Kick-off: six-axis arc welding robot arm

We make welding automation and sell it through dealers to small fabrication shops. They are asking for a floor-mounted six-axis arm for MIG/MAG seams on brackets, frames and tubes. We plan 400 a year.

**Work.** Reach is 1,435 mm from the turning axis to the wrist centre. Payload is 6 kg, with its centre up to 150 mm ahead of the tool face and 100 mm off its axis. We need at least 140°/s on the three main axes and 260°/s on the wrist axes. The arm must turn at least 300° on its base, and the tool at least 380°. Repeatability is ±0.1 mm at the wire tip. Welding is at 315 A, 60% duty.

**Access.** From the elbow forward it must enter 250 mm gaps in fixtures. The 22 mm torch cable must not snag there.

**Interfaces.**
- Floor: four M16 anchors on a 290 mm square.
- Tool: 55 mm spigot, 45 H7 recess, six M4 on a 62 mm circle, one 4 H7 pin.
- Wire: SD 300 spools, 15 kg, carried on the robot with the feeder.
- Our cabinet has six 200 V servo drives.

**Site.** Expect spatter and grinding dust. Positions must survive a three-week shutdown without re-zeroing. A dealer's fitter must be able to change any motor or lead without cutting a cable. ISO 10218-1 applies. Total mass with feeder and full spool is 210 kg at most.

**Cost.** Aim for €11,000 factory cost with feeder and torch, without cabinet and power source.

**Means.** We have CNC machining, sheet metal, welding, painting and assembly. Regular suppliers cover castings, forgings, gears, mouldings, rubber, heat treatment, electronics and drives.

---

**What the joints must hold**

The payload weighs 59 N. Its centre can lie 247 mm ahead of the wrist centre and 100 mm aside, a lever of 266 mm. That puts 15.7 N m on the bend axis (J5), and on the forearm roll (J4) when the wrist is bent square. The tool axis (J6) sees 59 N × 0.1 m = 5.9 N m.

The shoulder (J2) is the hard case. With the arm straight out and the payload at the tool face, my mass estimate gives 480 N m there and 145 N m at the elbow (J3). The payload's offset adds 59 N × 0.17 m = 10 N m to each, so 490 and 155 N m, still to be measured. The turning axis (J1) carries no gravity torque, only acceleration.

**Where the wire and its feeder ride**

A full spool weighs 15.7 kg. At the elbow, 608 mm from the shoulder, it would add 94 N m and take J2 to 584 N m, beyond a 500 N m reducer. So the spool sits on the turret. The 6 kg feeder goes just behind the elbow, where the torch cable stays short and the feeder partly balances the forearm.

**Getting the cable through the wrist**

A cable hung outside the forearm allows a slimmer solid wrist, but it catches on fixtures. I run it along the roll axis instead. J4 and J6 must then be hollow, with 40 mm or more clear, and J5 becomes a fork with the cable between its cheeks.

The wrist motors can't sit on the axis, so both lie across the forearm above the cable, one behind the other. Toothed belts run down either side under covers. The forearm is 220 mm wide over the covers.

**Links and reach**

The shoulder is 163 mm ahead of J1. The elbow is 608 mm further, and the wrist centre is 634 mm ahead of the elbow and 199 mm above it. Stretched, that is 163 + 608 + 664.5 = 1,435 mm.

A parallel link would let the J3 motor stay low. Motor and reducer weigh 7.4 kg and cost J2 44 N m at the elbow. The link needs extra bearings and restricts how far the arm folds, so I accept the 44 N m.

Base and turret are ductile iron. The cast links beyond the shoulder are A356 aluminium, because iron would weigh over 2.5 times as much on a joint with 10 N m in hand.

**Six drives from four motor sizes**

| Axis | Motor | Ratio | Rated, N m | Static need, N m | Speed, °/s |
|---|---|---|---|---|---|
| J1 | 2 kW | 106 | 490 | – | 259 |
| J2 | 2 kW | 121 | 500 | 490 | 160 |
| J3 | 1 kW | 81 | 205 | 155 | 296 |
| J4 | 200 W | 100 | 43 | 16 | 294 |
| J5 | 100 W | 100 | 22 | 16 | 294 |
| J6 | 100 W | 63.5 | 11 | 6 | 427 |

The wrist needs are for the payload alone. J1 shares J2's motor and J6 shares J5's, which keeps the bought list short.

J1 to J3 use cycloidal reducers whose own bearings carry the arm. J1's is hollow for the harness, so its motor stands to one side, and a 24-tooth pinion drives a 78-tooth gear round the bore. J4 and J5 use strain wave units.

At J2's 1,250 N m peak, friction at 0.15 asks 12.3 kN from each of the eighteen M8 screws that hold the arm. Steel plates 4 mm thick spread their heads' load on the aluminium. 

**Taking the play out of the tool axis**

J6 passes a belt, a mitre pair, a 12:1 planetary gearbox and a 19/67 spur pair. Plain gears would leave 0.1 mm of backlash at the last mesh, or 0.3 mm at a wire tip 115 mm off the axis. I split the large gear. Six 47 N springs at 27 mm radius turn its loose half against the other flank with 7.6 N m, so nobody has to set the mesh by hand. With less than 5.9 / (6 × 0.027) = 36 N each, the payload's 5.9 N m would push them back and let up to 0.3 mm in again. They are of 0.75 mm wire and close to 5.6 mm, so the 7.7 mm between the ends of their pockets is enough.

**Castings for 400 a year**

Dies would have to be paid off over 400 parts a year, and the links have rooms that a plain die can't release. Sand casting suits the cost aim. Turret, elbow, forearm and wrist body are cast in core packages, which leaves their inner shapes free. Most machined faces get 2 to 3 mm of stock. Steel plates and brackets are laser-cut, and gears are hobbed, hardened and ground in the bore.

**Stops**

A hardened 16 mm pin under the turret meets soft aluminium crush pads on the base just past ±170°. I estimate 52 kN and 600 J for a pad, to be crash-tested. J2 has two polyurethane buffers, which give 3.8 mm. It isn't shown that they and the arm's stop dog can halt the stretched arm at full speed: energy and load have to be worked out before release. All six motors have brakes.

**Leads, gas and current**

Eighteen leads and hoses rise through J1's 44 mm sleeve after a slack turn in the base. Thirteen go on in a conduit of 32 mm bore past the shoulder and fill 45% of it. Under the elbow cover nine plug connectors part the harness from the short leads beyond. The four wrist leads cross J4 as a rolling loop round its shaft, so their length between clips stays constant.

The 50 mm² welding lead stays outside the harness, clamped beside the feeder. A 6 mm laminate disc, cupped bushes and a ceramic pin insulate the torch from the flange. A lithium cell in the base keeps the encoders counting. Its hatch opens with the cabinet connected.

**Building and servicing it**

Reducer and turret go on the base first, then the J1 and J2 motors and the lower arm. The elbow is built on the bench with its drives and bolted on. Forearm and wrist follow, then the wrist belts, harness and covers, and last the shelf, feeder, spool and torch.

Slotted motor plates set the belts. Paired reamed holes at J2 to J5 take a zeroing gauge after a motor change. The arm must be propped before the J2 or J3 motor comes off, since the brake leaves with it. For this the manual has the elbow hung from a hoist, by eyes in its four M8 lifting bosses.

**Check against the brief**

- Reach: met, 1,435 mm.
- Payload: to be tested. The wrist axes hold it within their ratings, but J2 has only 2% in hand on an estimated load. This is the first thing to measure. Above 500 N m, J2 needs a larger reducer or a lighter arm.
- Speed: met on drive ratings, 160°/s at the slowest main axis and 294°/s at the slowest wrist axis.
- Turning: met at the base, 340°. The tool's joint has 440°, but whether the torch cable bears that twist is to be tested.
- Repeatability: to be tested, and at risk. J1's spur pair has 0.16 mm of backlash, which is 0.12 mm at the tip at full stretch. The J6 gearbox's 5 arcmin and the mitre pair add 0.07 mm. Together they use nearly all of the 0.2 mm band, and the other reducers' lost motion has yet to be added. If the sum passes the band, J1 needs a split gear too. The gear springs hold the full offset payload at rest, 5.9 of 7.6 N m, but what J6 adds in starting and stopping it can still overcome them. That torque has to be worked out, and the springs or J6's acceleration matched to it.
- Welding current: torch rated 350 A and connector 400 A. Heating at 60% duty is to be tested.
- 250 mm gaps: missed when the forearm is rolled, and met only with the covers parallel to the gap's walls, 220 mm. Rolled by about 30°, the forearm needs about 250 mm from corner to corner and has no room left. The elbow housing is wider and has to stay outside. Question to the buyer: may the forearm enter unrolled only? Otherwise fork and belt drives must be laid out anew.
- Torch cable: inside the forearm, but exposed along its open underside, in the fork and between the wrist's cheeks. Snagging there is to be tested, and so is its life in bending and twist: J4 and J6 together can turn it 370° over about 0.75 m.
- Anchors, tool pattern, SD 300 spool and 200 V drives: met. The base has four 18 mm holes on a 290 mm square, and the flange a 55 mm spigot, 45 H7 recess, six M4 on 62 mm and a 4 H7 hole. The hub suits the spool's 50.5 mm bore and 103 mm width, and all six motors are for 200 V.
- Spatter and dust: to be tested. The ABS spool case is a soft target. Plain ABS could also catch fire, so case and lid are of a flame-retardant grade, UL 94 V-0.
- Three-week shutdown: met on paper. 0.6 mA for 504 h is 0.3 Ah, and a fresh AA lithium cell holds about 2.4 Ah. Nights and weekends drain it too, so the manual needs an interval for changing it.
- Dealer service: the J1 and J2 leads end in plugs that pass their split glands, and those of J3 to J6 part at plugs in the elbow. A trial change is to be done.
- ISO 10218-1: missed at J3, and the rest is to be assessed with the cabinet. J3 to J6 have no hard stops and rely on its limits. A wrongly zeroed motor shifts these too, so J3 needs end stops. Their place on arm and elbow and their load in a crash at full speed have to be worked out.
- Mass: estimated at 187 kg against 210 kg, to be weighed.
- Volume and cost: not costed. Quotes at 400 a year have to be added up against the €11,000. Shared motors, sand castings, laser-cut plates and the self-setting gear serve the aim.

The model that follows has neither J3's stops nor a forearm that enters 250 mm gaps rolled. Those stops, the proof of J2's and the buyer's answer on the gaps hold up its release.

design.py (build123d, millimetres) builds the pieces and their assembly, and ends with product, the parts list, where each made piece names the folder of its shop programs. Its other words: bodies: what moves as one, the first standing still; joins: how the copies of a body hold; joints: a tree, each at 0 in the pose drawn; couples: gears, screws, belts and cables; cables: drawn only; order: each copy with the way it comes from, and how far; show: about six seconds of the product at work; stands: false if it is held, hung or bolted down; mounted: what a wall, door or bench holds; carries: the load of its use; yearly: how many are made in a year; spec: the ratings, loads, sizes and flows of such a product; drives: what moves each axis; tools: tool points with their payload. Part 1 of 6:

FILE: design.py
"""Six-axis hollow-wrist arc welding robot, 1435 mm reach to the wrist centre, 6 kg payload, with wire feeder, spool and torch."""
import math
from functools import cache
from typing import NamedTuple

from build123d import *


# ---------------------------------------------------------------- axes
J2_X, J2_Z = 163, 427  # shoulder, from J1 and the floor
ARM_L = 608  # J2 to J3
J4_UP = 199  # J3 to the roll axis
FORE_L = 634  # J3 to the wrist centre
FLANGE_X = 97  # wrist centre to the tool flange
J3_Z = J2_Z + ARM_L
J4_Z = J3_Z + J4_UP
J5_X = J2_X + FORE_L
SHOULDER, ELBOW, WRIST = Pos(J2_X, 0, J2_Z), Pos(J2_X, 0, J3_Z), Pos(J5_X, 0, J4_Z)
ORIGIN = {"base": Pos(), "turret": Pos(), "arm": SHOULDER, "elbow": ELBOW, "forearm": WRIST, "wrist": WRIST, "flange": WRIST}

STOCK = 3  # left on cast faces for machining
LEAD_IN = 0.5  # chamfer of seats, spigots and shaft ends
EDGE_BREAK = 0.3  # chamfer round the milled faces of the six links' castings; it is cut and not drawn
PLAY = 0.03  # off the diameter of a spigot that slips into its seat
WIDE_PLAY = 0.12  # the same over 100 across, where the seat is milled and not bored; such a reducer is centred before its screws are tightened
TIGHT = 0.018  # interference of a bearing ring on a ground shaft or in a bored aluminium seat
NIP = 0.2  # left open behind a clamping piece, so that it bears on the ring and not beside it
PITCH = {3: 0.5, 4: 0.7, 5: 0.8, 6: 1, 8: 1.25, 10: 1.5, 12: 1.5, 20: 1.5, 32: 1.5}  # M12 to M32 are gland threads, EN 60423
PLUG_PITCH, PLUG_RING = 1, (8, 11.5, 1)  # screw plug DIN 908 M8 x 1, and its copper ring DIN 7603
CLEAR = {3: 3.4, 4: 4.5, 5: 5.5, 6: 6.6, 8: 9, 10: 11}
CAP_HEAD = {3: 5.5, 4: 7, 5: 8.5, 6: 10, 8: 13, 10: 16}  # ISO 4762
CAP_KEY = {3: 2.5, 4: 3, 5: 4, 6: 5, 8: 6, 10: 8}
SMALL_KEY = {3: 2, 4: 2.5, 5: 3, 6: 4}  # ISO 7380 and ISO 10642
HEX_NUT = {4: (7, 3.2), 5: (8, 4.7)}  # ISO 4032: across flats, height
WASHER_M4, WASHER_M5 = (4.3, 9, 0.8), (5.3, 10, 1)  # ISO 7089: they bridge the slots of the motor plates


# ---------------------------------------------------------------- work planes and patterns
def top(z, x=0, y=0):
    return Plane((x, y, z), (1, 0, 0), (0, 0, 1))


def under(z, x=0, y=0):
    return Plane((x, y, z), (1, 0, 0), (0, 0, -1))


def near(y, x=0, z=0):
    return Plane((x, y, z), (1, 0, 0), (0, -1, 0))


def far(y, x=0, z=0):
    return Plane((x, y, z), (1, 0, 0), (0, 1, 0))


def ahead(x, y=0, z=0):
    return Plane((x, y, z), (0, 1, 0), (1, 0, 0))


def behind(x, y=0, z=0):
    return Plane((x, y, z), (0, 1, 0), (-1, 0, 0))


def spun(plane, angle):
    """The plane turned about its normal."""
    return Plane(plane.location * Rot(0, 0, angle))


def radial(plane, angle, r, z=0):
    """A plane at radius r that looks away from the plane's normal axis."""
    way = spun(plane, angle).x_dir
    return Plane(plane.origin + way * r + plane.z_dir * z, plane.z_dir, way)


def polar(r, angle):
    return r * math.cos(math.radians(angle)), r * math.sin(math.radians(angle))


def ring(pcd, count, first=0):
    return [polar(pcd / 2, first + 360 * k / count) for k in range(count)]


def grid(xs, ys):
    return [(x, y) for x in xs for y in ys]


def flipped(points):
    """The same places, seen from the other side of their plane."""
    return [(x, -y) for x, y in points]


def flipped_corners(points):
    """The other half of a symmetric polygon."""
    return [(x, -y, r) for x, y, r in points[::-1]]


CENTRE = [(0, 0)]


# ---------------------------------------------------------------- outlines: arcs (x, y, r) joined by tangents, anticlockwise; r < 0 is hollow
def corners(*points):
    """The outline of a polygon whose corners (x, y, r) are rounded."""
    area = sum(a[0] * b[1] - b[0] * a[1] for a, b in zip(points, points[1:] + points[:1]))
    points, arcs = points if area > 0 else points[::-1], []
    for before, here, after in zip(points[-1:] + points[:-1], points, points[1:] + points[:1]):
        a, b = math.atan2(here[1] - before[1], here[0] - before[0]), math.atan2(after[1] - here[1], after[0] - here[0])
        turn = (b - a + math.pi) % math.tau - math.pi
        r = math.copysign(here[2], turn) if len(here) > 2 else 0
        arcs.append((here[0] - r * math.sin(a + turn / 2) / math.cos(turn / 2), here[1] + r * math.cos(a + turn / 2) / math.cos(turn / 2), r))
    return arcs


def rect(x0, x1, y0, y1, r=0):
    return corners((x0, y0, r), (x1, y0, r), (x1, y1, r), (x0, y1, r))


def disc(d, x=0, y=0):
    return [(x, y, d / 2)]


def upside_down(arcs):
    return [(x, -y, r) for x, y, r in arcs[::-1]]


def hollow(a, b, r):
    """The hollow arc of radius r that leads from arc a to arc b."""
    p, q, d = a[2] + r + 0.02, b[2] + r + 0.02, math.dist(a[:2], b[:2])
    way = math.atan2(b[1] - a[1], b[0] - a[0]) - math.acos((p * p + d * d - q * q) / (2 * p * d))
    return a[0] + p * math.cos(way), a[1] + p * math.sin(way), -r


def headings(arcs):
    """The direction of the tangent that leaves each arc."""
    return [math.atan2(b[1] - a[1], b[0] - a[0]) + math.asin((a[2] - b[2]) / math.dist(a[:2], b[:2])) for a, b in zip(arcs, arcs[1:] + arcs[:1])]


def inset(arcs, by, least=1):
    """The outline moved inward; a corner keeps a radius of least."""
    if len(arcs) == 1 or not by:
        return [(x, y, r - by) for x, y, r in arcs]
    ways, out = headings(arcs), []
    for (x, y, r), a, b in zip(arcs, ways[-1:] + ways[:-1], ways):
        turn = (b - a + math.pi) % math.tau - math.pi
        new = max(r - by, least) if r > 0 else min(r - by, -least) if r < 0 else 0
        shift = (new - r + by) / math.cos(turn / 2) if new != r - by else 0
        out.append((x - shift * math.sin(a + turn / 2), y + shift * math.cos(a + turn / 2), new))
    return out


def wire(arcs, plane=Plane.XY):
    if len(arcs) == 1:
        return Wire([Edge.make_circle(arcs[0][2], Plane(plane.from_local_coords((*arcs[0][:2], 0)), plane.x_dir, plane.z_dir))])
    ways, edges = headings(arcs), []
    on = lambda arc, way: plane.from_local_coords((arc[0] + arc[2] * math.sin(way), arc[1] - arc[2] * math.cos(way), 0))
    for arc, after, a, b in zip(arcs, arcs[1:] + arcs[:1], ways[-1:] + ways[:-1], ways):
        if arc[2]:
            turn = (b - a) % math.tau if arc[2] > 0 else -((a - b) % math.tau)
            edges.append(Edge.make_three_point_arc(on(arc, a), on(arc, a + turn / 2), on(arc, b)))
        edges.append(Edge.make_line(on(arc, b), on(after, b)))
    return Wire(edges)


# ---------------------------------------------------------------- features, added to or cut from the part being built
CUT = Mode.SUBTRACT


def prism(arcs, plane, height, draft=0, edge=0, foot=0):
    """An outline extruded with draft; edge rounds its far rim and foot its near one."""
    if draft:
        solid = Solid.make_loft([wire(arcs, plane), wire(inset(arcs, abs(height) * math.tan(math.radians(draft))), plane.offset(height))], ruled=True)
    else:
        solid = Solid.extrude(Face(wire(arcs, plane)), plane.z_dir * height)
    for radius, level in ((edge, height), (foot, 0)):
        if radius:
            solid = solid.fillet(radius, [e for e in solid.edges() if all(abs(plane.to_local_coords(e @ t).Z - level) < 1e-3 for t in (0.2, 0.7))])
    return solid


def pad(arcs, plane, height, draft=0, edge=0, foot=0, mode=Mode.ADD):
    add(prism(arcs, plane, height, draft, edge, foot), mode=mode)


def blend(*sections, ruled=True, mode=Mode.ADD):
    """Lofts through (outline, plane) sections."""
    add(Solid.make_loft([wire(arcs, plane) for arcs, plane in sections], ruled=ruled), mode=mode)


def run_in(radius):
    """Blends the last feature into what it stands on."""
    fillet(edges(Select.NEW), radius)


def revolved(profile, plane=Plane.XY):
    section = Plane(plane.origin, plane.x_dir, -plane.y_dir)
    return Solid.revolve(Face(wire(corners(*profile), section)), 360, Axis(plane.origin, plane.z_dir))


def spin(profile, plane=Plane.XY, mode=Mode.ADD):
    """Revolves a profile of (r, z) or (r, z, corner radius) about the plane's normal."""
    add(revolved(profile, plane), mode=mode)


def brick(x0, x1, y0, y1, z0, z1, mode=Mode.ADD):
    add(Solid.make_box(x1 - x0, y1 - y0, z1 - z0, Plane((x0, y0, z0))), mode=mode)


class Steps(NamedTuple):
    """A turned shape: outside and inside are runs of (diameter, z where that step ends), both from z = start."""
    start: float
    outside: list
    inside: list = []
    chamfer: float = LEAD_IN

    def side(self, steps, out):
        points, z = [], self.start
        for k, (d, end) in enumerate(steps):
            r, c = d / 2, min(self.chamfer, (end - z) / 3)
            low = c if k == 0 else max(min(c, out * (d - steps[k - 1][0]) / 4), 0)
            high = c if k == len(steps) - 1 else max(min(c, out * (d - steps[k + 1][0]) / 4), 0)
            low, high = (low, high) if d else (0, 0)
            points += [(r - out * low, z), (r, z + low)] if low else [(r, z)]
            points += [(r, end - high), (r - out * high, end)] if high else [(r, end)]
            z = end
        return points

    def profile(self):
        return self.side(self.outside, 1) + self.side(self.inside or [(0, self.outside[-1][1])], -1)[::-1]


class Holes(NamedTuple):
    """Holes that go into a plane. how: drill (through), tap (blind), nut (tapped through), ream (blind), flat (counterbore),
    sink (countersunk), bore, or seat (with a lead-in; H7 up to 100 across). cored: the diameter that the casting already has."""
    plane: Plane
    points: list
    d: float
    depth: float
    how: str = "drill"
    cored: float = 0
    fine: float = 0  # the pitch of a thread that PITCH doesn't give
    point: float = 140  # the drill's
    fit: str = ""  # of a reamed hole that is not H7

    @property
    def pitch(self):
        return self.fine or PITCH[self.d]

    def profile(self):
        r, z = self.d / 2, -self.depth
        point = lambda r, z: [(r, z), (0, z - r / math.tan(math.radians(self.point / 2)))]
        if self.how == "tap":
            core = r - self.pitch / 2
            return [(0, 0), (r, 0), (r, z), (core, z), *point(core, z - 2 * self.pitch)]
        if self.how == "ream":
            return [(0, 0), (r, 0), *point(r, z)]
        if self.how == "sink":
            return [(0, 0), (1.13 * self.d, 0), (CLEAR[self.d] / 2, CLEAR[self.d] / 2 - 1.13 * self.d), (CLEAR[self.d] / 2, z), (0, z)]
        if self.how == "seat":
            return [(0, 0), (r + LEAD_IN, 0), (r, -LEAD_IN), (r, z), (0, z)]
        return [(0, 0), (r, 0), (r, z), (0, z)]

    def solids(self):
        tool = revolved(self.profile())
        return [tool.moved(self.plane.location * Pos(p)) for p in self.points]

    def back(self):
        """The same through holes, made from the other side."""
        p = self.plane.offset(-self.depth)
        return self._replace(plane=Plane(p.origin, p.x_dir, -p.z_dir), points=flipped(self.points))


class Flat(NamedTuple):
    """A machined face: all that stands on the plane inside the outline goes, up to height."""
    plane: Plane
    outline: list
    height: float = STOCK + 0.5

    def solids(self):
        return [Solid.extrude(Face(wire(self.outline, self.plane)), self.plane.z_dir * self.height)]


def zero_hole(plane):
    """J2 to J5 each have one in both of their links; a gauge with two pins bridges the pair only when the joint is at zero."""
    return Holes(plane, CENTRE, 4, 6, "ream", point=118)


def machine(*cuts):
    if cuts:
        add([solid for cut in cuts for solid in cut.solids()], mode=CUT)


class Sheet(NamedTuple):
    """A flat piece on z = 0, with holes from its top face."""
    outline: list
    thickness: float
    holes: list
    windows: list = []


def through(thickness, points, d, how="drill"):
    return Holes(top(thickness), points, d, thickness, how)


def plate(sheet):
    with BuildPart() as part:
        pad(sheet.outline, Plane.XY, sheet.thickness)
        for window in sheet.windows:
            pad(window, Plane.XY, sheet.thickness, mode=CUT)
        machine(*sheet.holes)
    return part.part


def turned(steps, *cuts):
    with BuildPart() as part:
        spin(steps.profile())
        machine(*cuts)
    return part.part


class Screws(NamedTuple):
    """A set of like screws. Their heads bear on the plane, in the frame of the link; the thread begins grip below it."""
    size: str
    link: str
    plane: Plane
    points: list
    grip: float
    body: str = ""

    @property
    def d(self):
        return int(self.size.split("M")[1].split("x")[0])

    @property
    def length(self):
        return int(self.size.split("x")[1])

    @property
    def fine(self):
        return PLUG_PITCH if self.size.startswith("plug") else 0

    def clear(self):
        return Holes(self.plane, self.points, CLEAR[self.d], self.grip)

    def spot(self, depth):
        return Holes(self.plane.offset(depth), self.points, CAP_HEAD[self.d] + 1.5, depth, "flat")

    def tap(self):
        return Holes(self.plane.offset(-self.grip), self.points, self.d, self.length - self.grip + 2 * PITCH[self.d], "tap", fine=self.fine)

    def nut(self, wall):
        return Holes(self.plane.offset(-self.grip), self.points, self.d, wall, "nut", fine=self.fine)

    def places(self):
        return [ORIGIN[self.link] * self.plane.location * Pos(p) for p in self.points]


def threads(*sets, male=False):
    """The threads of a bought part, as the product lists them."""
    return [{"male": male, "d": h.d, "pitch": h.pitch, "from": list(h.plane.from_local_coords((*p, 0))), "to": list(h.plane.from_local_coords((*p, -h.depth)))} for h in sets for p in h.points]


def tooth(module, teeth, backlash, count=5):
    """One flank of a 20 degree involute tooth as (radius, half angle), from root to tip."""
    pitch = module * teeth / 2
    base, root, tip = pitch * math.cos(math.radians(20)), pitch - 1.25 * module, pitch + module
    involute = lambda r: math.tan(math.acos(base / r)) - math.acos(base / r)
    half = lambda r: (math.pi * module / 2 - backlash) / (2 * pitch) + involute(pitch) - involute(max(r, base))
    low = max(base, root)
    return [(r, half(r)) for r in ([root] if root < base - 0.05 else []) + [low + (tip - low) * (k / (count - 1)) ** 1.4 for k in range(count)]]


def gear(module, teeth, backlash, plane, width, mode=Mode.ADD):
    """Extrudes a spur gear with a tooth on the plane's x axis."""
    flank, edges = tooth(module, teeth, backlash), []
    at = lambda r, a: plane.from_local_coords((r * math.cos(a), r * math.sin(a), 0))
    for k in range(teeth):
        mid, step = math.tau * k / teeth, math.tau / teeth
        rise, fall = [at(r, mid - a) for r, a in flank], [at(r, mid + a) for r, a in flank]
        for side in (rise, fall):
            edges += [Edge.make_line(*side[:2])] if len(side) > 5 else []
            edges.append(Edge.make_spline(side[-5:]))
        edges += [Edge.make_line(rise[-1], fall[-1]), Edge.make_line(fall[0], at(flank[0][0], mid + step - flank[0][1]))]
    add(Solid.extrude(Face(Wire(edges)), plane.z_dir * width), mode=mode)


def hexagon(flats):
    return corners(*ring(flats / math.cos(math.radians(30)), 6))


# ---------------------------------------------------------------- drive units
class Servo(NamedTuple):
    """An AC servomotor: flange on z = 0, shaft along +z, plugs and key toward +x."""
    size: int
    pilot: int
    pcd: int
    screw: int
    ear: int  # flange thickness
    shaft: int
    reach: int  # shaft length
    key: int
    frame: int  # lengths of the three sections
    brake: int
    encoder: int

    @property
    def holes(self):
        return ring(self.pcd, 4, 45)

    @property
    def plugs(self):
        """The middles of the power plug and of the encoder plug."""
        out, aside = (77, 14) if self.size == 100 else (self.size / 2 + 5.5, 0)
        return [(out, aside, -self.frame - 15), (out, -aside, -self.frame - self.brake - self.encoder / 2)]


SERVO_100 = Servo(100, 95, 115, 8, 10, 19, 43, 6, 100, 62, 45)  # 2 kW, J1 and J2
SERVO_80 = Servo(80, 70, 90, 5, 8, 19, 35, 6, 85, 38, 27)  # 1 kW, J3
SERVO_60 = Servo(60, 50, 70, 4, 6, 14, 28, 5, 60, 35, 25)  # 200 W, J4
SERVO_40 = Servo(40, 30, 46, 3, 6, 8, 23, 3, 58, 32, 22)  # 100 W, J5 and J6
PILOT_H, SHOULDER_H, ANGLE_PLUG_L, ROUND_PLUG, BLOCK_PLUG = 2.5, 3.5, 42, 24, 7


class Cycloid(NamedTuple):
    """A solid cycloidal reducer: output face on z = 0, body toward -z."""
    flange: int
    pcd: int
    screw: int
    pilot: int
    output: int
    hub: list  # the M8 threads of the output
    hub_small: list  # its M6 threads
    dowel: list

    @property
    def holes(self):
        return ring(self.pcd, 16, 180 / 16)


def clusters(first, *places):
    return [polar(r, first + 120 * k + a) for k in range(3) for r, a in places]


J2_CLUSTER, J2_FIRST = [(27, -16), (43, -27), (43, -9), (43, 9), (43, 27), (27, 16)], 90  # radius and angle of each screw, and where the first of three clusters lies
J3_CLUSTER, J3_SMALL, J3_FIRST = [(33, -21), (33, 21)], (37, 0), 30
J2_UNIT = Cycloid(170, 151, 6, 138, 118, clusters(J2_FIRST, *J2_CLUSTER), [], [polar(33, 30)])
J3_UNIT = Cycloid(133, 122, 5, 110, 94, clusters(J3_FIRST, *J3_CLUSTER), clusters(J3_FIRST, J3_SMALL), [polar(20, 270)])
CYCLOID_SEAT, CYCLOID_FLANGE, CYCLOID_L = 28, 12, 64
OUTPUT_Y = -73  # output faces of J2 and J3
SEAT_Y = OUTPUT_Y + CYCLOID_SEAT  # their flange seats
MOTOR_Y = 45  # their motor faces
INPUT_HUB, INPUT_SEAL = 32, 47  # lip seal 32 x 47 x 7, DIN 3760
INPUT_NOSE, OUTPUT_WAY, HUB_RING = -27, 12, 20  # the input gear's end, under the head of its draw bolt; the hole for bolt and grease; the bore of the O-ring round it
DRAW_RING = (6.2, 9.9, 1)  # copper ring DIN 7603 A 6 x 10 under that head: it keeps the grease from passing the lip seal through the gear's bore and keyway
DRAW_HEAD = INPUT_NOSE + DRAW_RING[2]  # the draw bolts are tightened to 9 N m, which the ring bears
SEAL_DEPTH = 14  # below the motor face
GROOVE_W, GROOVE_H, CORD = 2.8, 1.5, 2  # O-ring grooves


class BeltDrive(NamedTuple):
    """A toothed belt from the motor's pulley, at the origin, to the driven one on +x."""
    pitch: int
    small: int
    large: int
    teeth: int

    @property
    def radii(self):
        return self.small * self.pitch / math.tau, self.large * self.pitch / math.tau

    @property
    def span(self):
        (a, b), c = self.radii, self.teeth * self.pitch / 2
        for _ in range(12):
            slope = math.asin((b - a) / c)
            c = (self.teeth * self.pitch - math.pi * (a + b) - 2 * slope * (b - a)) / (2 * math.cos(slope))
        return c

    @property
    def slope(self):
        return math.asin((self.radii[1] - self.radii[0]) / self.span)

    def pulleys(self, plane):
        """The places of both pulleys, each turned so that its grooves take the belt's teeth."""
        run = self.span * math.cos(self.slope)
        small, large = 90 + math.degrees(self.slope), 90 + math.degrees(self.slope + run % self.pitch / self.radii[1])
        return plane.location * Rot(0, 0, small), plane.location * Pos(self.span, 0, 0) * Rot(0, 0, large)


J4_BELT, J5_BELT, J6_BELT = BeltDrive(5, 24, 48, 85), BeltDrive(3, 20, 40, 202), BeltDrive(3, 20, 30, 240)  # HTD 5M and 3M
BELT_W, PULLEY_FACE, PULLEY_FLANGE = 9, 10.4, 1.2
PULLEY_W = PULLEY_FACE + 2 * PULLEY_FLANGE


# ================================================================ base
DRUM_R, SEAM_Z, FOOT_H = 174, 181, 18
FOOT = rect(-166, 177, -177, 177, 15)
FOOT_RELIEF = (-75, 85, 3)  # from, to, height
ANCHORS, ANCHOR_D = grid((-145, 145), (-145, 145)), 18  # for M16 anchors
FLOOR_DOWELS = [(105, -160), (105, 160)]
BOX_X, BOX_Z0, BOX_Z1, BOX_WIDE, BOX_NARROW = -262, 11, 149, 140, 126
BOX_WINDOW = rect(-108, 108, 30, 130, 10)
BOX_ROOM_END = -100  # the box's hollow ends in the drum's, short of the boss that seats the J1 carrier's screws
PEDESTAL_X, PEDESTAL_W = -226, 55
STOP_R, STOP_WEB, STOP_Z = 188, 6.5, 165  # J1 stop: the pin's circle, the half width between the pads, the notch's floor
STOP_PIN, STOP_PIN_OUT = (16, 40), 11  # a hardened dowel, and how far it stands out under the turret
# The pads are crush blocks, renewed after a crash. From 170.4 degrees on, the pin sinks 13 into one, with 52 kN at most, which takes 600 J: the stretched arm at full speed
STOP_PAD_AT, STOP_PAD_BAR = (-183, 173.5), (25, 15)
STOP_PAD_T, STOP_PAD_FOOT = 17, 2  # their thickness, and what lies under the screws' heads
STOP_PAD_HOLES = [(-7, 0), (7, 0)]
ZERO_PLATE_X, ZERO_PLATE_T, ZERO_HOLES = -200, 1, [(-9, -7), (-9, 7)]  # thin enough for the turret's stop lug to pass over it, with the screws' heads outside the lug's circle
DECK_Z0, DECK_Z1, BASE_WALL = 114, 127, 9
J1_Z = 131  # the reducer's carrier face
J1_CARRIER, J1_PILOT, J1_FLANGE, J1_BORE = 160, 182, 222, 56
J1_SKEW = -3  # the motor stands a little forward of J1
J1_CARRIER_HOLES, J1_GEAR_HOLES, J1_DOWEL = ring(125, 9), ring(77, 6), [polar(62.5, 20)]
J1_CASE_HOLES = ring(206, 8, 22.5 + J1_SKEW)  # the pinion's pocket lies midway between two, with 5 of iron to each
SLEEVE_D, SLEEVE_BORE, SLEEVE_L = 52, 44, 124
PLATE_T = 4
PLATE_HOLES = grid((-118, 118), (40, 120)) + grid((-52, 52), (24, 136))
SOCKET_AT, SOCKET_HOLES = [(-84, 94), (-24, 94)], grid((-16, 16), (-41.5, 41.5))  # heavy-duty connectors, size 10B
GAS_AT, AIR_AT, GREASE_AT, EARTH_AT = (45, 44), [(70, 44), (95, 44)], (20, 44), (-2, 40)
BULKHEADS = [GAS_AT, *AIR_AT, GREASE_AT]
GREASE_PORT = (0, 41)  # in the deck: J1's grease comes in here, rises through the reducer and leaves by the turret's plugs
HARNESS_CLAMP_R, LOOP_RADIUS, DECK_UNDER = 118, 138, DECK_Z0 + 2  # the harness lies in a slack turn under the deck
HARNESS_D, HARNESS_CLAMP_H, HARNESS_CLAMP_HOLES = 40, 50, [(0, -26), (0, 26)]
CLAMP_L, CLAMP_GAP, INSERT_RIM = 30, 2, 2  # cable clamps: their length, what stays open between the halves when they are tight, and the rims of the rubber insert
HARNESS_BUNDLE, ARM_BUNDLE, WELD_LEAD, SQUEEZE = 30, 25, 15.5, 1.5  # the leads, packed tight, and how much smaller the rubber is that grips them
BOARD_AT, BOARD, BOARD_HOLES, STANDOFF = (58, 97), (80, 56, 1.6), grid((-35, 35), (-23, 23)), (3, 4.2, 12)
HATCH_T, HATCH_HOLES = 2, grid((-47, 47), (-20, 20))
HATCH_X = BOX_X - PLATE_T - HATCH_T
BOARD_X = HATCH_X + STANDOFF[2]
PLATE_FACE = behind(BOX_X - PLATE_T)
J1_CARRIER_SCREWS = Screws("M10x35", "base", under(DECK_Z0), flipped(J1_CARRIER_HOLES), J1_Z - DECK_Z0)
HARNESS_CLAMP = under(DECK_UNDER, 0, -HARNESS_CLAMP_R)
HARNESS_SCREWS = Screws("M6x60", "base", HARNESS_CLAMP.offset(HARNESS_CLAMP_H), HARNESS_CLAMP_HOLES, HARNESS_CLAMP_H)
PLATE_SCREWS = Screws("button M5x12", "base", PLATE_FACE, flipped(PLATE_HOLES), PLATE_T)
SOCKET_SCREWS = Screws("M4x8", "base", PLATE_FACE.offset(4), flipped([(y + a, z + b) for y, z in SOCKET_AT for a, b in SOCKET_HOLES]), 4)
EARTH_SCREW = Screws("M6x20", "base", PLATE_FACE, flipped([EARTH_AT]), 0)
HATCH_SCREWS = Screws("button M4x6", "base", behind(HATCH_X, *BOARD_AT), HATCH_HOLES, HATCH_T)
BOARD_SCREWS = Screws("M3x8", "base", ahead(BOARD_X + BOARD[2], *BOARD_AT), BOARD_HOLES, BOARD[2])
NEAR_PAD_SCREWS = Screws("button M3x8", "base", near(-STOP_WEB - STOP_PAD_FOOT, *STOP_PAD_AT), STOP_PAD_HOLES, STOP_PAD_FOOT)
FAR_PAD_SCREWS = Screws("button M3x8", "base", far(STOP_WEB + STOP_PAD_FOOT, *STOP_PAD_AT), STOP_PAD_HOLES, STOP_PAD_FOOT)
ZERO_SCREWS = Screws("button M4x8", "base", top(SEAM_Z + ZERO_PLATE_T, ZERO_PLATE_X), ZERO_HOLES, ZERO_PLATE_T)


BASE_CUTS = [
    Flat(under(0), rect(-200, 200, -200, 200)),
    Holes(under(0), flipped(ANCHORS), ANCHOR_D, FOOT_H + 1),
    Holes(under(0), flipped(FLOOR_DOWELS), 10, 11, "ream"),
    J1_CARRIER_SCREWS.spot(STOCK), J1_CARRIER_SCREWS.clear(), HARNESS_SCREWS.nut(20),
    Holes(under(DECK_Z0 - STOCK, *GREASE_PORT), CENTRE, 16, STOCK, "flat"), Holes(under(DECK_Z0, *GREASE_PORT), CENTRE, 8, J1_Z - DECK_Z0 + 4, "nut", fine=PLUG_PITCH),
    Flat(top(SEAM_Z), rect(-240, 190, -190, 190)),
    Holes(top(J1_Z + 4), CENTRE, J1_CARRIER, 4, "seat", SLEEVE_D - 2 * STOCK),
    Holes(top(J1_Z), CENTRE, SLEEVE_D, J1_Z - DECK_Z0 + STOCK, "seat", SLEEVE_D - 2 * STOCK),
    Holes(top(J1_Z), J1_DOWEL, 8, 10, "ream"),
    Flat(top(STOP_Z), rect(-200, -166, -75, -STOP_WEB, 3.5), SEAM_Z - STOP_Z + 1),
    Flat(top(STOP_Z), rect(-200, -166, STOP_WEB, 75, 3.5), SEAM_Z - STOP_Z + 1),
    ZERO_SCREWS.tap(), NEAR_PAD_SCREWS.nut(2 * STOP_WEB),
    Flat(behind(BOX_X), rect(-150, 150, -160, 0), 2 * STOCK + 1),
    PLATE_SCREWS.nut(12),
    Holes(behind(BOX_X), flipped([(y, z) for y, z in flipped(SOCKET_SCREWS.points) if z > SOCKET_AT[0][1]]), 6, 2, "flat"),  # room for the tips of the connectors' screws
]


@cache
def base_outside():
    """The base as the pattern forms it, drafted from a parting at the underside of the connector box."""
    side = [(BOX_X - 2 * STOCK, BOX_WIDE, 6), (-181, BOX_WIDE, 10), (-165, BOX_NARROW, 10), (-119, BOX_NARROW, 24), (-92, BOX_NARROW + 19, 8), (-70, BOX_NARROW, 8)]
    box = corners(*side, *flipped_corners(side))
    with BuildPart() as part:
        spin([(0, 0), (260, 0), (260, FOOT_H), (DRUM_R + 1.5, FOOT_H, 10), (DRUM_R - 1.5, SEAM_Z + STOCK), (0, SEAM_Z + STOCK)])
        add([prism(FOOT, top(BOX_Z0), 24, draft=1.5) + prism(disc(2 * DRUM_R + 8), top(BOX_Z0 + 24), SEAM_Z)], mode=Mode.INTERSECT)
        pad(FOOT, top(BOX_Z0), -BOX_Z0 - STOCK, draft=2)
        pad(rect(*FOOT_RELIEF[:2], -200, 200), top(-STOCK - 1), FOOT_RELIEF[2] + STOCK + 1, draft=10, mode=CUT)
        pad(box, top(BOX_Z0), BOX_Z1 - BOX_Z0, draft=1.1, edge=3)
        add(revolved([(150, BOX_Z1 - 1), (190, BOX_Z1 - 1), (190, BOX_Z1 - 0.5), (DRUM_R - 0.5, BOX_Z1, 9), (DRUM_R - 2, BOX_Z1 + 14), (150, BOX_Z1 + 14)]) & prism(inset(box, 6), top(BOX_Z1 - 2), 18, draft=3))
        pad(rect(PEDESTAL_X - 1, -150, -PEDESTAL_W, PEDESTAL_W, 5), top(BOX_Z1 - 2), SEAM_Z + STOCK - BOX_Z1 + 2, draft=1.5)
        run_in(5)
        well = DRUM_R - BASE_WALL - 2
        spin([(J1_CARRIER / 2 + 8, J1_Z + 4), (J1_CARRIER / 2 + 12, DECK_Z1, 3), (well - 2, DECK_Z1, 6), (well, SEAM_Z + 5), (0, SEAM_Z + 5), (0, J1_Z + 4)], mode=CUT)
        pad(rect(-175, -152, -60, 60, 5), top(DECK_Z1 - 1), SEAM_Z + STOCK - DECK_Z1 + 1, draft=1.5)
    return part.part


@cache
def base_room():
    """The cored hollow: under the deck, through the connector box, and up the middle."""
    inner = DRUM_R - BASE_WALL
    side = [(BOX_X + 12, BOX_WIDE - 10, 4), (-186, BOX_WIDE - 10, 4), (-170, BOX_NARROW - 10, 12), (BOX_ROOM_END, BOX_NARROW - 10, 4)]
    with BuildPart() as part:
        pad(corners(*side, *flipped_corners(side)), top(BOX_Z0 + 8), BOX_Z1 - BOX_Z0 - 16, edge=3, foot=3)
        spin([(0, DECK_Z0 + 1), (DRUM_R + 1, DECK_Z0 + 1), (DRUM_R + 1, SEAM_Z), (0, SEAM_Z)], mode=CUT)
        spin([(0, -STOCK - 1), (inner - 16, -STOCK - 1), (inner - 16, FOOT_H - 2), (inner + 1, FOOT_H - 2, 5), (inner - 1, DECK_UNDER, 8), (84, DECK_UNDER, 3), (80, DECK_Z0 - 2),
              (SLEEVE_D / 2 - STOCK, DECK_Z0 - 2), (SLEEVE_D / 2 - STOCK, J1_Z + 5), (0, J1_Z + 5)])
        pad(BOX_WINDOW, ahead(BOX_X - 8), 26)
    return part.part


@cache
def base_casting():
    with BuildPart() as part:
        add(base_outside())
        add(base_room(), mode=CUT)
    return part.part


def make_base():
    with BuildPart() as part:
        add(base_casting())
        machine(*BASE_CUTS)
    return part.part


CONNECTOR_PLATE_HOLES = [through(PLATE_T, PLATE_HOLES, CLEAR[5]), through(PLATE_T, flipped(SOCKET_SCREWS.points), 4, "nut"), through(PLATE_T, [EARTH_AT], 6, "nut"),
                         through(PLATE_T, BULKHEADS, 12, "nut"),
                         through(PLATE_T, [(BOARD_AT[0] + y, BOARD_AT[1] + z) for y, z in HATCH_HOLES], 4, "nut")]
CONNECTOR_WINDOWS = [rect(y - wide, y + wide, z - high, z + high, r) for (y, z), wide, high, r in [*[(at, 17, 33, 3) for at in SOCKET_AT], (BOARD_AT, BOARD[0] / 2 + 1, BOARD[1] / 2 + 1, 1)]]
CONNECTOR_PLATE = Sheet(rect(-BOX_WIDE + 5, BOX_WIDE - 5, BOX_Z0 + 3, BOX_Z1 - 3, 5), PLATE_T, CONNECTOR_PLATE_HOLES, CONNECTOR_WINDOWS)
BATTERY_HATCH = Sheet(rect(-53, 53, -33, 33, 4), HATCH_T, [through(HATCH_T, HATCH_HOLES, CLEAR[4]), through(HATCH_T, BOARD_HOLES, STANDOFF[1])])
STOP_PAD_CUTS = [Holes(top(STOP_PAD_T), STOP_PAD_HOLES, 6.2, STOP_PAD_T - STOP_PAD_FOOT, "flat"), through(STOP_PAD_FOOT, STOP_PAD_HOLES, CLEAR[3])]
ZERO_PLATE = Sheet(corners((-14, -14, 2), (4, -14, 2), (14.5, 0, 2), (4, 14, 2), (-14, 14, 2)), ZERO_PLATE_T, [through(ZERO_PLATE_T, ZERO_HOLES, CLEAR[4])])
BOARD_PLUGS = [(-25 + 10 * k, -17) for k in range(6)]  # one for each encoder
CELL_HOLDER_HOLES = [(-23.25, 19), (23.25, 7)]  # of an AA cell holder
BATTERY_BOARD = Sheet(rect(-BOARD[0] / 2, BOARD[0] / 2, -BOARD[1] / 2, BOARD[1] / 2), BOARD[2], [through(BOARD[2], BOARD_HOLES, 3.2), through(BOARD[2], CELL_HOLDER_HOLES, 2.65)])


def make_connector_plate():
    return plate(CONNECTOR_PLATE)


def make_battery_hatch():  # the board comes out on it, so the cell is changed with the controller plugged in
    return plate(BATTERY_HATCH)


def stop_pad_blank():
    with BuildPart() as part:
        Box(*STOP_PAD_BAR, STOP_PAD_T, align=(Align.CENTER, Align.CENTER, Align.MIN))
    return part.part


def make_stop_pad():
    with BuildPart() as part:
        add(stop_pad_blank())
        machine(*STOP_PAD_CUTS)
    return part.part


def make_zero_plate():
    """Its point meets the rib on the turret when J1 is at zero."""
    return plate(ZERO_PLATE)


def make_battery_board():
    return plate(BATTERY_BOARD)


# The sleeve is pressed into the deck from below and guards the harness in the reducer's bore
SLEEVE_Z = DECK_Z0 - 2
SLEEVE = Steps(-4, [(SLEEVE_D + 6, 0), (SLEEVE_D + 0.06, J1_Z - SLEEVE_Z), (SLEEVE_D - 2, SLEEVE_L)], [(SLEEVE_BORE, SLEEVE_L)])


def make_j1_sleeve():
    return turned(SLEEVE)


# ================================================================ turret
TURRET_Z, DRUM_TOP = 183, 230
UPRIGHT_NEAR, UPRIGHT_FAR, WEB_NEAR = -42, 38, -26
TBOX_Z0, TBOX_Z1, TBOX_NEAR, TBOX_FAR, TBOX_FRONT = 218, 298, -178, 125, 43
TBOX = corners((TBOX_FRONT + 6, TBOX_NEAR + 2, 8), (TBOX_FRONT + 6, UPRIGHT_FAR, 8), (-88, UPRIGHT_FAR, 4), (-88, TBOX_FAR - 2, 8), (-213, TBOX_FAR - 2, 12), (-213, -100, 24), (-162, TBOX_NEAR + 2, 12))
TBOX_FLOOR, TBOX_ROOF, TURRET_WALL = 229, 290, 8
SHOULDER_R = 90
UPRIGHT = [(-50, 230, 10), (176, 230, 10), (J2_X, J2_Z, SHOULDER_R), (-140, 512, -224.5), (-62, 290, 9)]
J1_MODULE, J1_GEAR_TEETH, J1_PINION_TEETH = 2, 78, 24
J1_OFFSET = J1_MODULE * (J1_GEAR_TEETH + J1_PINION_TEETH) / 2
J1_MOTOR_AT, J1_MOTOR_Z = polar(J1_OFFSET, 90 + J1_SKEW), 250
J1_MOTOR_TURN = 180  # plugs to the rear
J1_GEAR_Z, GEAR_ROOM_Z, J1_PLUG_Y = 208, 226, DRUM_R - 2
J1_PINION_PROUD = 0.5  # beyond the shaft's end, so that the washer clamps the pinion
J1_PINION_Z = J1_MOTOR_Z - SERVO_100.reach - J1_PINION_PROUD
J1_MOTOR = spun(under(J1_MOTOR_Z, *J1_MOTOR_AT), J1_MOTOR_TURN)
J2_MOTOR = spun(near(MOTOR_Y, J2_X, J2_Z), -90)
J2_OUTPUT = near(OUTPUT_Y, J2_X, J2_Z)
DOG_R, DOG_FRONT, DOG_REAR, DOG_END = 96, 7, 12, 123  # J2 stop: the buffers' circle; the dog's faces from the arm's middle, and its outer end
BUFFER_Y, BUFFER, BUFFER_FOOT, BUFFER_LUG = -56, (18, 8), 2, 27  # the buffers' width and thickness, what lies under the screw's head, and the lug behind
BUFFER_AT = [(156, -1, DOG_FRONT), (-91, 1, DOG_REAR)]  # J2's angle at each buffer, and the side and face with which the dog meets it
LID_Z, LID_T = TBOX_Z1 + 1, 4
LID = corners((-78, TBOX_NEAR + 4, 5), (-78, 20, 5), (-90, 30, 8), (-90, TBOX_FAR - 4, 6), (-211, TBOX_FAR - 4, 10), (-211, -99, 22), (-161, TBOX_NEAR + 4, 10))
LID_WINDOW = corners((-96, TBOX_NEAR + 24, 8), (-96, 0, 8), (-106, 20, 8), (-106, TBOX_FAR - 22, 8), (-194, TBOX_FAR - 22, 8), (-194, -94, 12), (-154, TBOX_NEAR + 24, 8))
LID_HOLES = [(-86, -160), (-86, -20), (-100, 60), (-150, 107), (-200, 60), (-200, -80), (-145, -160)]
LID_GLANDS = [(-120, 62), (-114, -50), (-137, 92), (-137, -110), (-106, -110)]  # blanked, for the user's own lines
EYE_AT, EYE_Z = (-60, -152), 302  # the two eyes lift the turret alone, before its motors are on; the whole robot hangs from the elbow's bosses
FAR_EYE_AT, FAR_EYE_Z = (96, 116), 238
SIDE_T = 2
SIDE_OUTLINE = corners((-158, TBOX_Z0, 4), (TBOX_FRONT, TBOX_Z0, 8), (TBOX_FRONT, 292, 40), (6, 319, 8), (-30, TBOX_Z1, 70), (-158, TBOX_Z1, 4))
SIDE_HOLES = [(-151, 287), (-68, 294), (11, 294), (-149, 226), (-68, 223), (30, 224)]
FITTING_AT, FITTING_HOLES, SIDE_PLUG_AT = (-36, 259), grid((-12, 12), (-23.5, 23.5)), (-123, 256)
CONDUIT_D, CONDUIT_Y = 37, -150
CONDUIT_BORE, GROMMET_AT, GROMMET_D = 32, (CONDUIT_Y + 1, FITTING_AT[1] + 5), 44
MOTOR_GLANDS = [(-66, 269), (160, 312)]  # J1 and J2, in the far wall: the plugs pass the bare hole, and a split gland is closed round both leads
BOX_EARTH_AT, BOX_EARTH_Z, LUG_T, LOCK_WASHER = (-108, -10), 236, 0.8, (6.4, 11, 0.7)  # earth boss under the lid
TURRET_CLAMP = spun(top(TBOX_FLOOR, -135, -75), 90)  # under the lid, it grips what goes on into the conduit
BRACKET_T, BRACKET_HOLES = 6, grid((-180, -120), (250, 280))
J1_CASE_SCREWS = Screws("M8x30", "turret", under(TURRET_Z - 18), flipped(J1_CASE_HOLES), 18)
J1_MOTOR_SCREWS = Screws("M8x20", "turret", top(J1_MOTOR_Z + SERVO_100.ear, *J1_MOTOR_AT), SERVO_100.holes, SERVO_100.ear)
J1_GEAR_SCREWS = Screws("M5x16", "turret", spun(top(J1_GEAR_Z + 8), J1_SKEW), J1_GEAR_HOLES, 8, "J1 gear")
J1_END_SCREW = Screws("button M6x16", "turret", under(J1_PINION_Z - 2, *J1_MOTOR_AT), CENTRE, 2 + J1_PINION_PROUD, "J1 rotor")
J1_PLUGS = Screws("plug M8x8", "turret", far(J1_PLUG_Y + PLUG_RING[2], J1_MOTOR_AT[0]), flipped([(-12, 202), (12, 214)]), PLUG_RING[2])
J2_CASE_SCREWS = Screws("M6x25", "turret", near(SEAT_Y - CYCLOID_FLANGE, J2_X, J2_Z), J2_UNIT.holes, CYCLOID_FLANGE)
J2_MOTOR_SCREWS = Screws("M8x20", "turret", far(MOTOR_Y + SERVO_100.ear, J2_X, J2_Z), SERVO_100.holes, SERVO_100.ear)
J2_DRAW_BOLT = Screws("M6x60", "turret", J2_OUTPUT.offset(DRAW_HEAD), CENTRE, MOTOR_Y - SERVO_100.reach - OUTPUT_Y + DRAW_HEAD, "J2 rotor")
J2_PLUGS = Screws("plug M8x8", "turret", far(MOTOR_Y + PLUG_RING[2], J2_X, J2_Z), [(0, -59), (0, 59)], PLUG_RING[2])
LID_SCREWS = Screws("sunk M4x12", "turret", top(LID_Z + LID_T), LID_HOLES, LID_T)
SIDE_SCREWS = Screws("M3x8", "turret", near(TBOX_NEAR - SIDE_T), SIDE_HOLES, SIDE_T)
FITTING_SCREWS = Screws("M3x8", "turret", near(TBOX_NEAR - SIDE_T, *FITTING_AT), FITTING_HOLES, SIDE_T)
BOX_EARTH_SCREW = Screws("button M6x12", "turret", top(BOX_EARTH_Z + LUG_T + LOCK_WASHER[2]), [BOX_EARTH_AT], LUG_T + LOCK_WASHER[2])
TURRET_CLAMP_SCREWS = Screws("M6x60", "turret", TURRET_CLAMP.offset(HARNESS_CLAMP_H), HARNESS_CLAMP_HOLES, HARNESS_CLAMP_H)
BRACKET_SCREWS = Screws("sunk M6x20", "turret", far(TBOX_FAR + BRACKET_T), flipped(BRACKET_HOLES), BRACKET_T)


def buffer_face(lean, side, face):
    """The face of the buffer that the arm's dog meets when J2 stands at lean."""
    along = spun(near(BUFFER_Y, J2_X, J2_Z), 90 - lean)
    return Plane(along.from_local_coords((DOG_R, side * face, 0)), along.x_dir, along.y_dir * -side)


BUFFER_SCREWS = [Screws("button M4x12", "turret", buffer_face(*at).offset(BUFFER_FOOT - BUFFER[1]), CENTRE, BUFFER_FOOT) for at in BUFFER_AT]


def reducer_seat(unit, x, z, cavity):
    """The bores of a J2 or J3 housing: the reducer's pilot from the near side, the motor's pilot and the seal from the far side."""
    motor = SERVO_100 if unit is J2_UNIT else SERVO_80
    return [Holes(near(SEAT_Y, x, z), CENTRE, unit.pilot, CYCLOID_L - CYCLOID_SEAT + 2, "seat", cavity),
            Holes(far(MOTOR_Y, x, z), CENTRE, motor.pilot, 4, "seat", 38),
            Holes(far(MOTOR_Y - 4, x, z), CENTRE, INPUT_SEAL, SEAL_DEPTH - 4, "seat", 38)]


J2_CAVITY, MOTOR_WALL = 130, 20
STOP_PIN_HOLE = Holes(under(TURRET_Z), [(STOP_R, 0)], STOP_PIN[0] - 0.02, STOP_PIN[1] - STOP_PIN_OUT, "ream", fit="d16 P7")
STOP_PIN_PILOT = STOP_PIN_HOLE._replace(d=STOP_PIN[0] - 0.2, depth=STOP_PIN_HOLE.depth + 0.5)  # the drill runs on past the reamer
TURRET_CUTS = [
    Flat(under(TURRET_Z), rect(-200, 210, -190, 190)),
    Holes(under(TURRET_Z), CENTRE, J1_PILOT, 16, "seat", 172),
    Holes(under(GEAR_ROOM_Z), CENTRE, 65, 8, "seat", 56),
    J1_CASE_SCREWS.tap(), STOP_PIN_HOLE,
    Flat(top(J1_MOTOR_Z, *J1_MOTOR_AT), rect(-60, 60, -56, 70, 20)),
    Holes(top(J1_MOTOR_Z, *J1_MOTOR_AT), CENTRE, SERVO_100.pilot, PILOT_H + GROOVE_H, "seat", 62),  # with room for the O-ring under the motor
    J1_MOTOR_SCREWS.tap(),
    Flat(top(LID_Z), rect(-225, -77, -190, 140)),
    Holes(top(LID_Z), LID_HOLES, 4, LID_Z - TBOX_ROOF + 3, "tap"),
    Holes(top(EYE_Z + STOCK), [EYE_AT], 30, STOCK, "flat"), Holes(top(EYE_Z), [EYE_AT], 10, EYE_Z - TBOX_ROOF + 2, "nut"),
    Holes(top(FAR_EYE_Z + STOCK), [FAR_EYE_AT], 30, STOCK, "flat"), Holes(top(FAR_EYE_Z), [FAR_EYE_AT], 10, FAR_EYE_Z - TBOX_FLOOR + 9, "nut"),
    Holes(top(BOX_EARTH_Z + 2), [BOX_EARTH_AT], 20, 2, "flat"), BOX_EARTH_SCREW.tap(), TURRET_CLAMP_SCREWS.tap(),
    Flat(near(SEAT_Y, J2_X, J2_Z), disc(172)),
    *reducer_seat(J2_UNIT, J2_X, J2_Z, J2_CAVITY)[:1], J2_CASE_SCREWS.tap(),
    Flat(near(TBOX_NEAR), rect(-175, 60, 205, 310)),
    SIDE_SCREWS.tap(),
    Flat(far(MOTOR_Y, J2_X, J2_Z), disc(170)),
    *reducer_seat(J2_UNIT, J2_X, J2_Z, J2_CAVITY)[1:], J2_MOTOR_SCREWS.tap(), J2_PLUGS.nut(MOTOR_WALL + 3),
    Flat(far(TBOX_FAR), upside_down(rect(-208, -90, DRUM_TOP + 1, 305, 10.5))),
    BRACKET_SCREWS.nut(17),
    Holes(far(J1_PLUG_Y + 4, J1_MOTOR_AT[0]), J1_PLUGS.points, 14, 4, "flat"), J1_PLUGS.tap(), Holes(far(J1_PLUG_Y, J1_MOTOR_AT[0]), J1_PLUGS.points, 7, 48),
    Holes(far(UPRIGHT_FAR), flipped(MOTOR_GLANDS), 32, TURRET_WALL + 1, "nut", point=180),
    *[screw.tap() for screw in BUFFER_SCREWS], zero_hole(ahead(J2_X + SHOULDER_R, -20, J2_Z)),
]

@cache
def turret_outside():
    cowl = lambda nose, cheek, wide: corners((0, cheek, 10), (52, cheek, 40), (nose, -wide, 12), (nose, UPRIGHT_FAR - 4, 10), (0, UPRIGHT_FAR - 4, 10))
    with BuildPart() as part:
        pad(UPRIGHT, near(UPRIGHT_FAR), UPRIGHT_FAR - UPRIGHT_NEAR, edge=7, foot=7)
        pad(corners((-100, WEB_NEAR), (59, WEB_NEAR, 30), (104, UPRIGHT_NEAR - 1), (104, -60), (-100, -60)), top(TBOX_Z1 - 4), 200, mode=CUT)  # the web thins behind the hub
        spin([(0, TURRET_Z - STOCK), (DRUM_R, TURRET_Z - STOCK), (DRUM_R, DRUM_TOP, 7), (0, DRUM_TOP)])
        blend((cowl(172, -112, 30), top(DRUM_TOP - 2)), (cowl(200, -112, 30), top(TBOX_Z1 + 2)))
        blend((inset(TBOX, 10), top(TBOX_Z0 - 10)), (TBOX, top(TBOX_Z0)), (TBOX, top(TBOX_Z1)))
        pad(corners((-230, TBOX_Z0 - 20), (-150, TBOX_Z0 - 20), (-150, TBOX_Z0 - 12), (-176, TBOX_Z0 - 3), (-201, TBOX_Z0, 6), (-214, TBOX_Z0 + 54), (-230, TBOX_Z0 + 54)), near(200), 400, mode=CUT)
        spin([(0, TURRET_Z - STOCK), (DRUM_R, TURRET_Z - STOCK), (DRUM_R, TBOX_Z0), (0, TBOX_Z0)])
        pad(rect(-158, TBOX_FRONT, TBOX_Z0, TBOX_Z1 - 0.5, 6), near(TBOX_NEAR + 10), 10 + STOCK)  # seat of the side plate
        pad(rect(-198, -100, 236, 294, 6), near(TBOX_FAR + STOCK), 10)  # seat of the spool bracket
        pad(LID, top(TBOX_Z1 - 1), 1 + STOCK + 1)
        pad(disc(28, *EYE_AT), top(TBOX_Z1 - 1), EYE_Z + 2 - TBOX_Z1 + 1)
        pad(disc(28, *FAR_EYE_AT), top(DRUM_TOP - 1), FAR_EYE_Z + 2 - DRUM_TOP + 1)
        pad(rect(-54, 54, -68, 54, 14), top(DRUM_TOP - 2, *J1_MOTOR_AT), J1_MOTOR_Z - DRUM_TOP)
        pad(rect(-53, 53, -53, 53, 14), top(J1_MOTOR_Z - 3, *J1_MOTOR_AT), 3 + STOCK)
        pad(disc(190), top(DRUM_TOP - 2), 10, edge=5)
        pad(rect(170, 199, TBOX_Z1 - 2, 312, 4), near(UPRIGHT_NEAR + 2), 8, edge=3)  # ledge under the front buffer
        pad(rect(166, 174, TBOX_Z1 - 1, 328, 3.5), near(UPRIGHT_NEAR + 2), 10, edge=3)  # rib from it to the buffer's lug
        pad(rect(160, 185.5, -30, 30, 7), top(TURRET_Z - STOCK), DRUM_TOP - TURRET_Z + 4)  # the front rib runs down to the seam
        pad(rect(170, STOP_R + 13, -22, 22, 12), top(TURRET_Z - STOCK), 225 - TURRET_Z + STOCK, edge=2)  # lug of the stop pin
        pad(rect(-184, -165, -7, 7, 3), top(TURRET_Z - STOCK), 196 - TURRET_Z + STOCK)  # zero rib
        pad(disc(167), near(UPRIGHT_NEAR + 8, J2_X, J2_Z), UPRIGHT_NEAR + 8 - SEAT_Y + STOCK)
        pad(disc(150), far(UPRIGHT_FAR - 2, J2_X, J2_Z), MOTOR_Y + STOCK - UPRIGHT_FAR + 2)
        for lean, side, face in BUFFER_AT:
            low, high = sorted(side * (face + BUFFER[1] + t) for t in (0, BUFFER_LUG))
            pad(rect(DOG_R - 9.5, DOG_R + 11, low, high, 3), spun(near(WEB_NEAR + 2, J2_X, J2_Z), 90 - lean), WEB_NEAR + 2 - BUFFER_Y + 11, edge=2)
    return part.part


@cache
def turret_room():
    """The cored hollows: cable box and upright, gear room, grease cavity of J2, and the ring under the deck."""
    box = corners((TBOX_FRONT - 6, TBOX_NEAR + 14, 6), (TBOX_FRONT - 6, -104, 8), (54, -102, 30), (166, -28, 8), (166, UPRIGHT_FAR - TURRET_WALL, 8), (-96, UPRIGHT_FAR - TURRET_WALL, 10),
                  (-96, TBOX_FAR - 16, 6), (-200, TBOX_FAR - 16, 6), (-200, -96, 16), (-154, TBOX_NEAR + 14, 6))
    cavity = corners((-30, 270, 6), (186, 270, 6), (208, 332, 6), (100, 335, 30), (62, 385, 6), (20, 338, 100), (-30, 300, 6))
    with BuildPart() as part:
        pad(inset(box, 0.5), top(TBOX_FLOOR), TBOX_ROOF - TBOX_FLOOR, edge=4, foot=4)
        pad(disc(190), top(DRUM_TOP - 2), 10, edge=5, mode=CUT)
        pad([(*BOX_EARTH_AT, 9), (-85, BOX_EARTH_AT[1], 9)], top(TBOX_FLOOR - 1), BOX_EARTH_Z + 2.5 - TBOX_FLOOR, mode=CUT)
        pad(disc(30, *EYE_AT), top(TBOX_ROOF + 1), -3, mode=CUT)
        pad(cavity, near(UPRIGHT_FAR - TURRET_WALL - 1), UPRIGHT_FAR - WEB_NEAR - 2 * TURRET_WALL - 1, edge=4, foot=4)
        pad(rect(-142, 18, TBOX_FLOOR + 1, TBOX_ROOF - 1, 5), near(TBOX_NEAR + 24), 24 + STOCK + 1)
        pad(LID_WINDOW, top(TBOX_ROOF - 6), 20)
        pad(disc(GROMMET_D), ahead(10, *GROMMET_AT), 42)
        spin([(0, TURRET_Z - STOCK - 1), (86, TURRET_Z - STOCK - 1), (86, GEAR_ROOM_Z, 3), (28, GEAR_ROOM_Z), (28, 245), (0, 245)])
        pad(disc(62, *J1_MOTOR_AT), top(198), J1_MOTOR_Z + STOCK + 1 - 198, foot=3)
        lightening = revolved([(116, TURRET_Z - STOCK - 1), (DRUM_R - 9, TURRET_Z - STOCK - 1), (DRUM_R - 9, TBOX_FLOOR - 9, 5), (116, TBOX_FLOOR - 9, 5)])
        add(lightening - prism(rect(-40, 44, 100, 200, 8), top(170), 80))
        spin([(0, -STOCK - 1), (J2_CAVITY / 2, -STOCK - 1), (J2_CAVITY / 2, MOTOR_Y - MOTOR_WALL - SEAT_Y, 3), (19, MOTOR_Y - MOTOR_WALL - SEAT_Y), (19, 100), (0, 100)], far(SEAT_Y, J2_X, J2_Z))
    return part.part


@cache
def turret_casting():
    with BuildPart() as part:
        add(turret_outside())
        add(turret_room(), mode=CUT)
    return part.part


def make_turret():
    with BuildPart() as part:
        add(turret_casting())
        machine(*TURRET_CUTS, STOP_PIN_PILOT)
    return part.part


SIDE_PLATE = Sheet(SIDE_OUTLINE, SIDE_T, [through(SIDE_T, SIDE_HOLES + [(FITTING_AT[0] + x, FITTING_AT[1] + z) for x, z in FITTING_HOLES], CLEAR[3]), through(SIDE_T, [SIDE_PLUG_AT], 14)])
BOX_LID = Sheet(LID, LID_T, [through(LID_T, LID_HOLES, 4, "sink"), through(LID_T, LID_GLANDS, 12, "nut")])


def make_side_plate():
    return plate(SIDE_PLATE)


def make_box_lid():
    return plate(BOX_LID)


# Spur stage of J1
J1_BACKLASH, J1_INPUT_SPIGOT = 0.08, 64
J1_GEAR = Steps(0, [(J1_MODULE * (J1_GEAR_TEETH + 2), 14)], [(J1_INPUT_SPIGOT, 8), (132, 14)])
J1_GEAR_DRILLED = [Holes(top(8), J1_GEAR_HOLES, CLEAR[5], 8)]
J1_PINION_L = SERVO_100.reach - SHOULDER_H + J1_PINION_PROUD
J1_PINION = Steps(0, [(J1_MODULE * (J1_PINION_TEETH + 2), 17), (32, J1_PINION_L)], [(SERVO_100.shaft, J1_PINION_L)])
KEY_DEPTH = {6: 1, 8: 1.4, 14: 2.3, 19: 2.8}  # DIN 6885, in the hub


def spur(steps, module, teeth, backlash, *cuts, key=0):
    with BuildPart() as part:
        gear(module, teeth, backlash, top(steps.start), steps.outside[-1][1] - steps.start)
        spin(steps._replace(outside=[(d + 0.02 * (d == module * (teeth + 2)), z) for d, z in steps.outside]).profile(), mode=Mode.INTERSECT)
        if key:
            bore = steps.inside[0][0]
            brick(0, bore / 2 + KEY_DEPTH[round(bore)], -key / 2, key / 2, -1, 50, CUT)
        machine(*cuts)
    return part.part


def make_j1_gear():
    return spur(J1_GEAR, J1_MODULE, J1_GEAR_TEETH, J1_BACKLASH, *J1_GEAR_DRILLED)


def make_j1_pinion():
    return spur(J1_PINION, J1_MODULE, J1_PINION_TEETH, J1_BACKLASH, key=SERVO_100.key)


# ---------------------------------------------------------------- spool
SPOOL_X, SPOOL_Z, CASE_R = -208, 374, 164
CASE_Y, CASE_T, CASE_DEPTH, CASE_LID_DEPTH, CASE_LAP, CASE_DRAFT, CASE_EDGE = TBOX_FAR + BRACKET_T, 2, 68, 70, 6, 3, 22  # depths
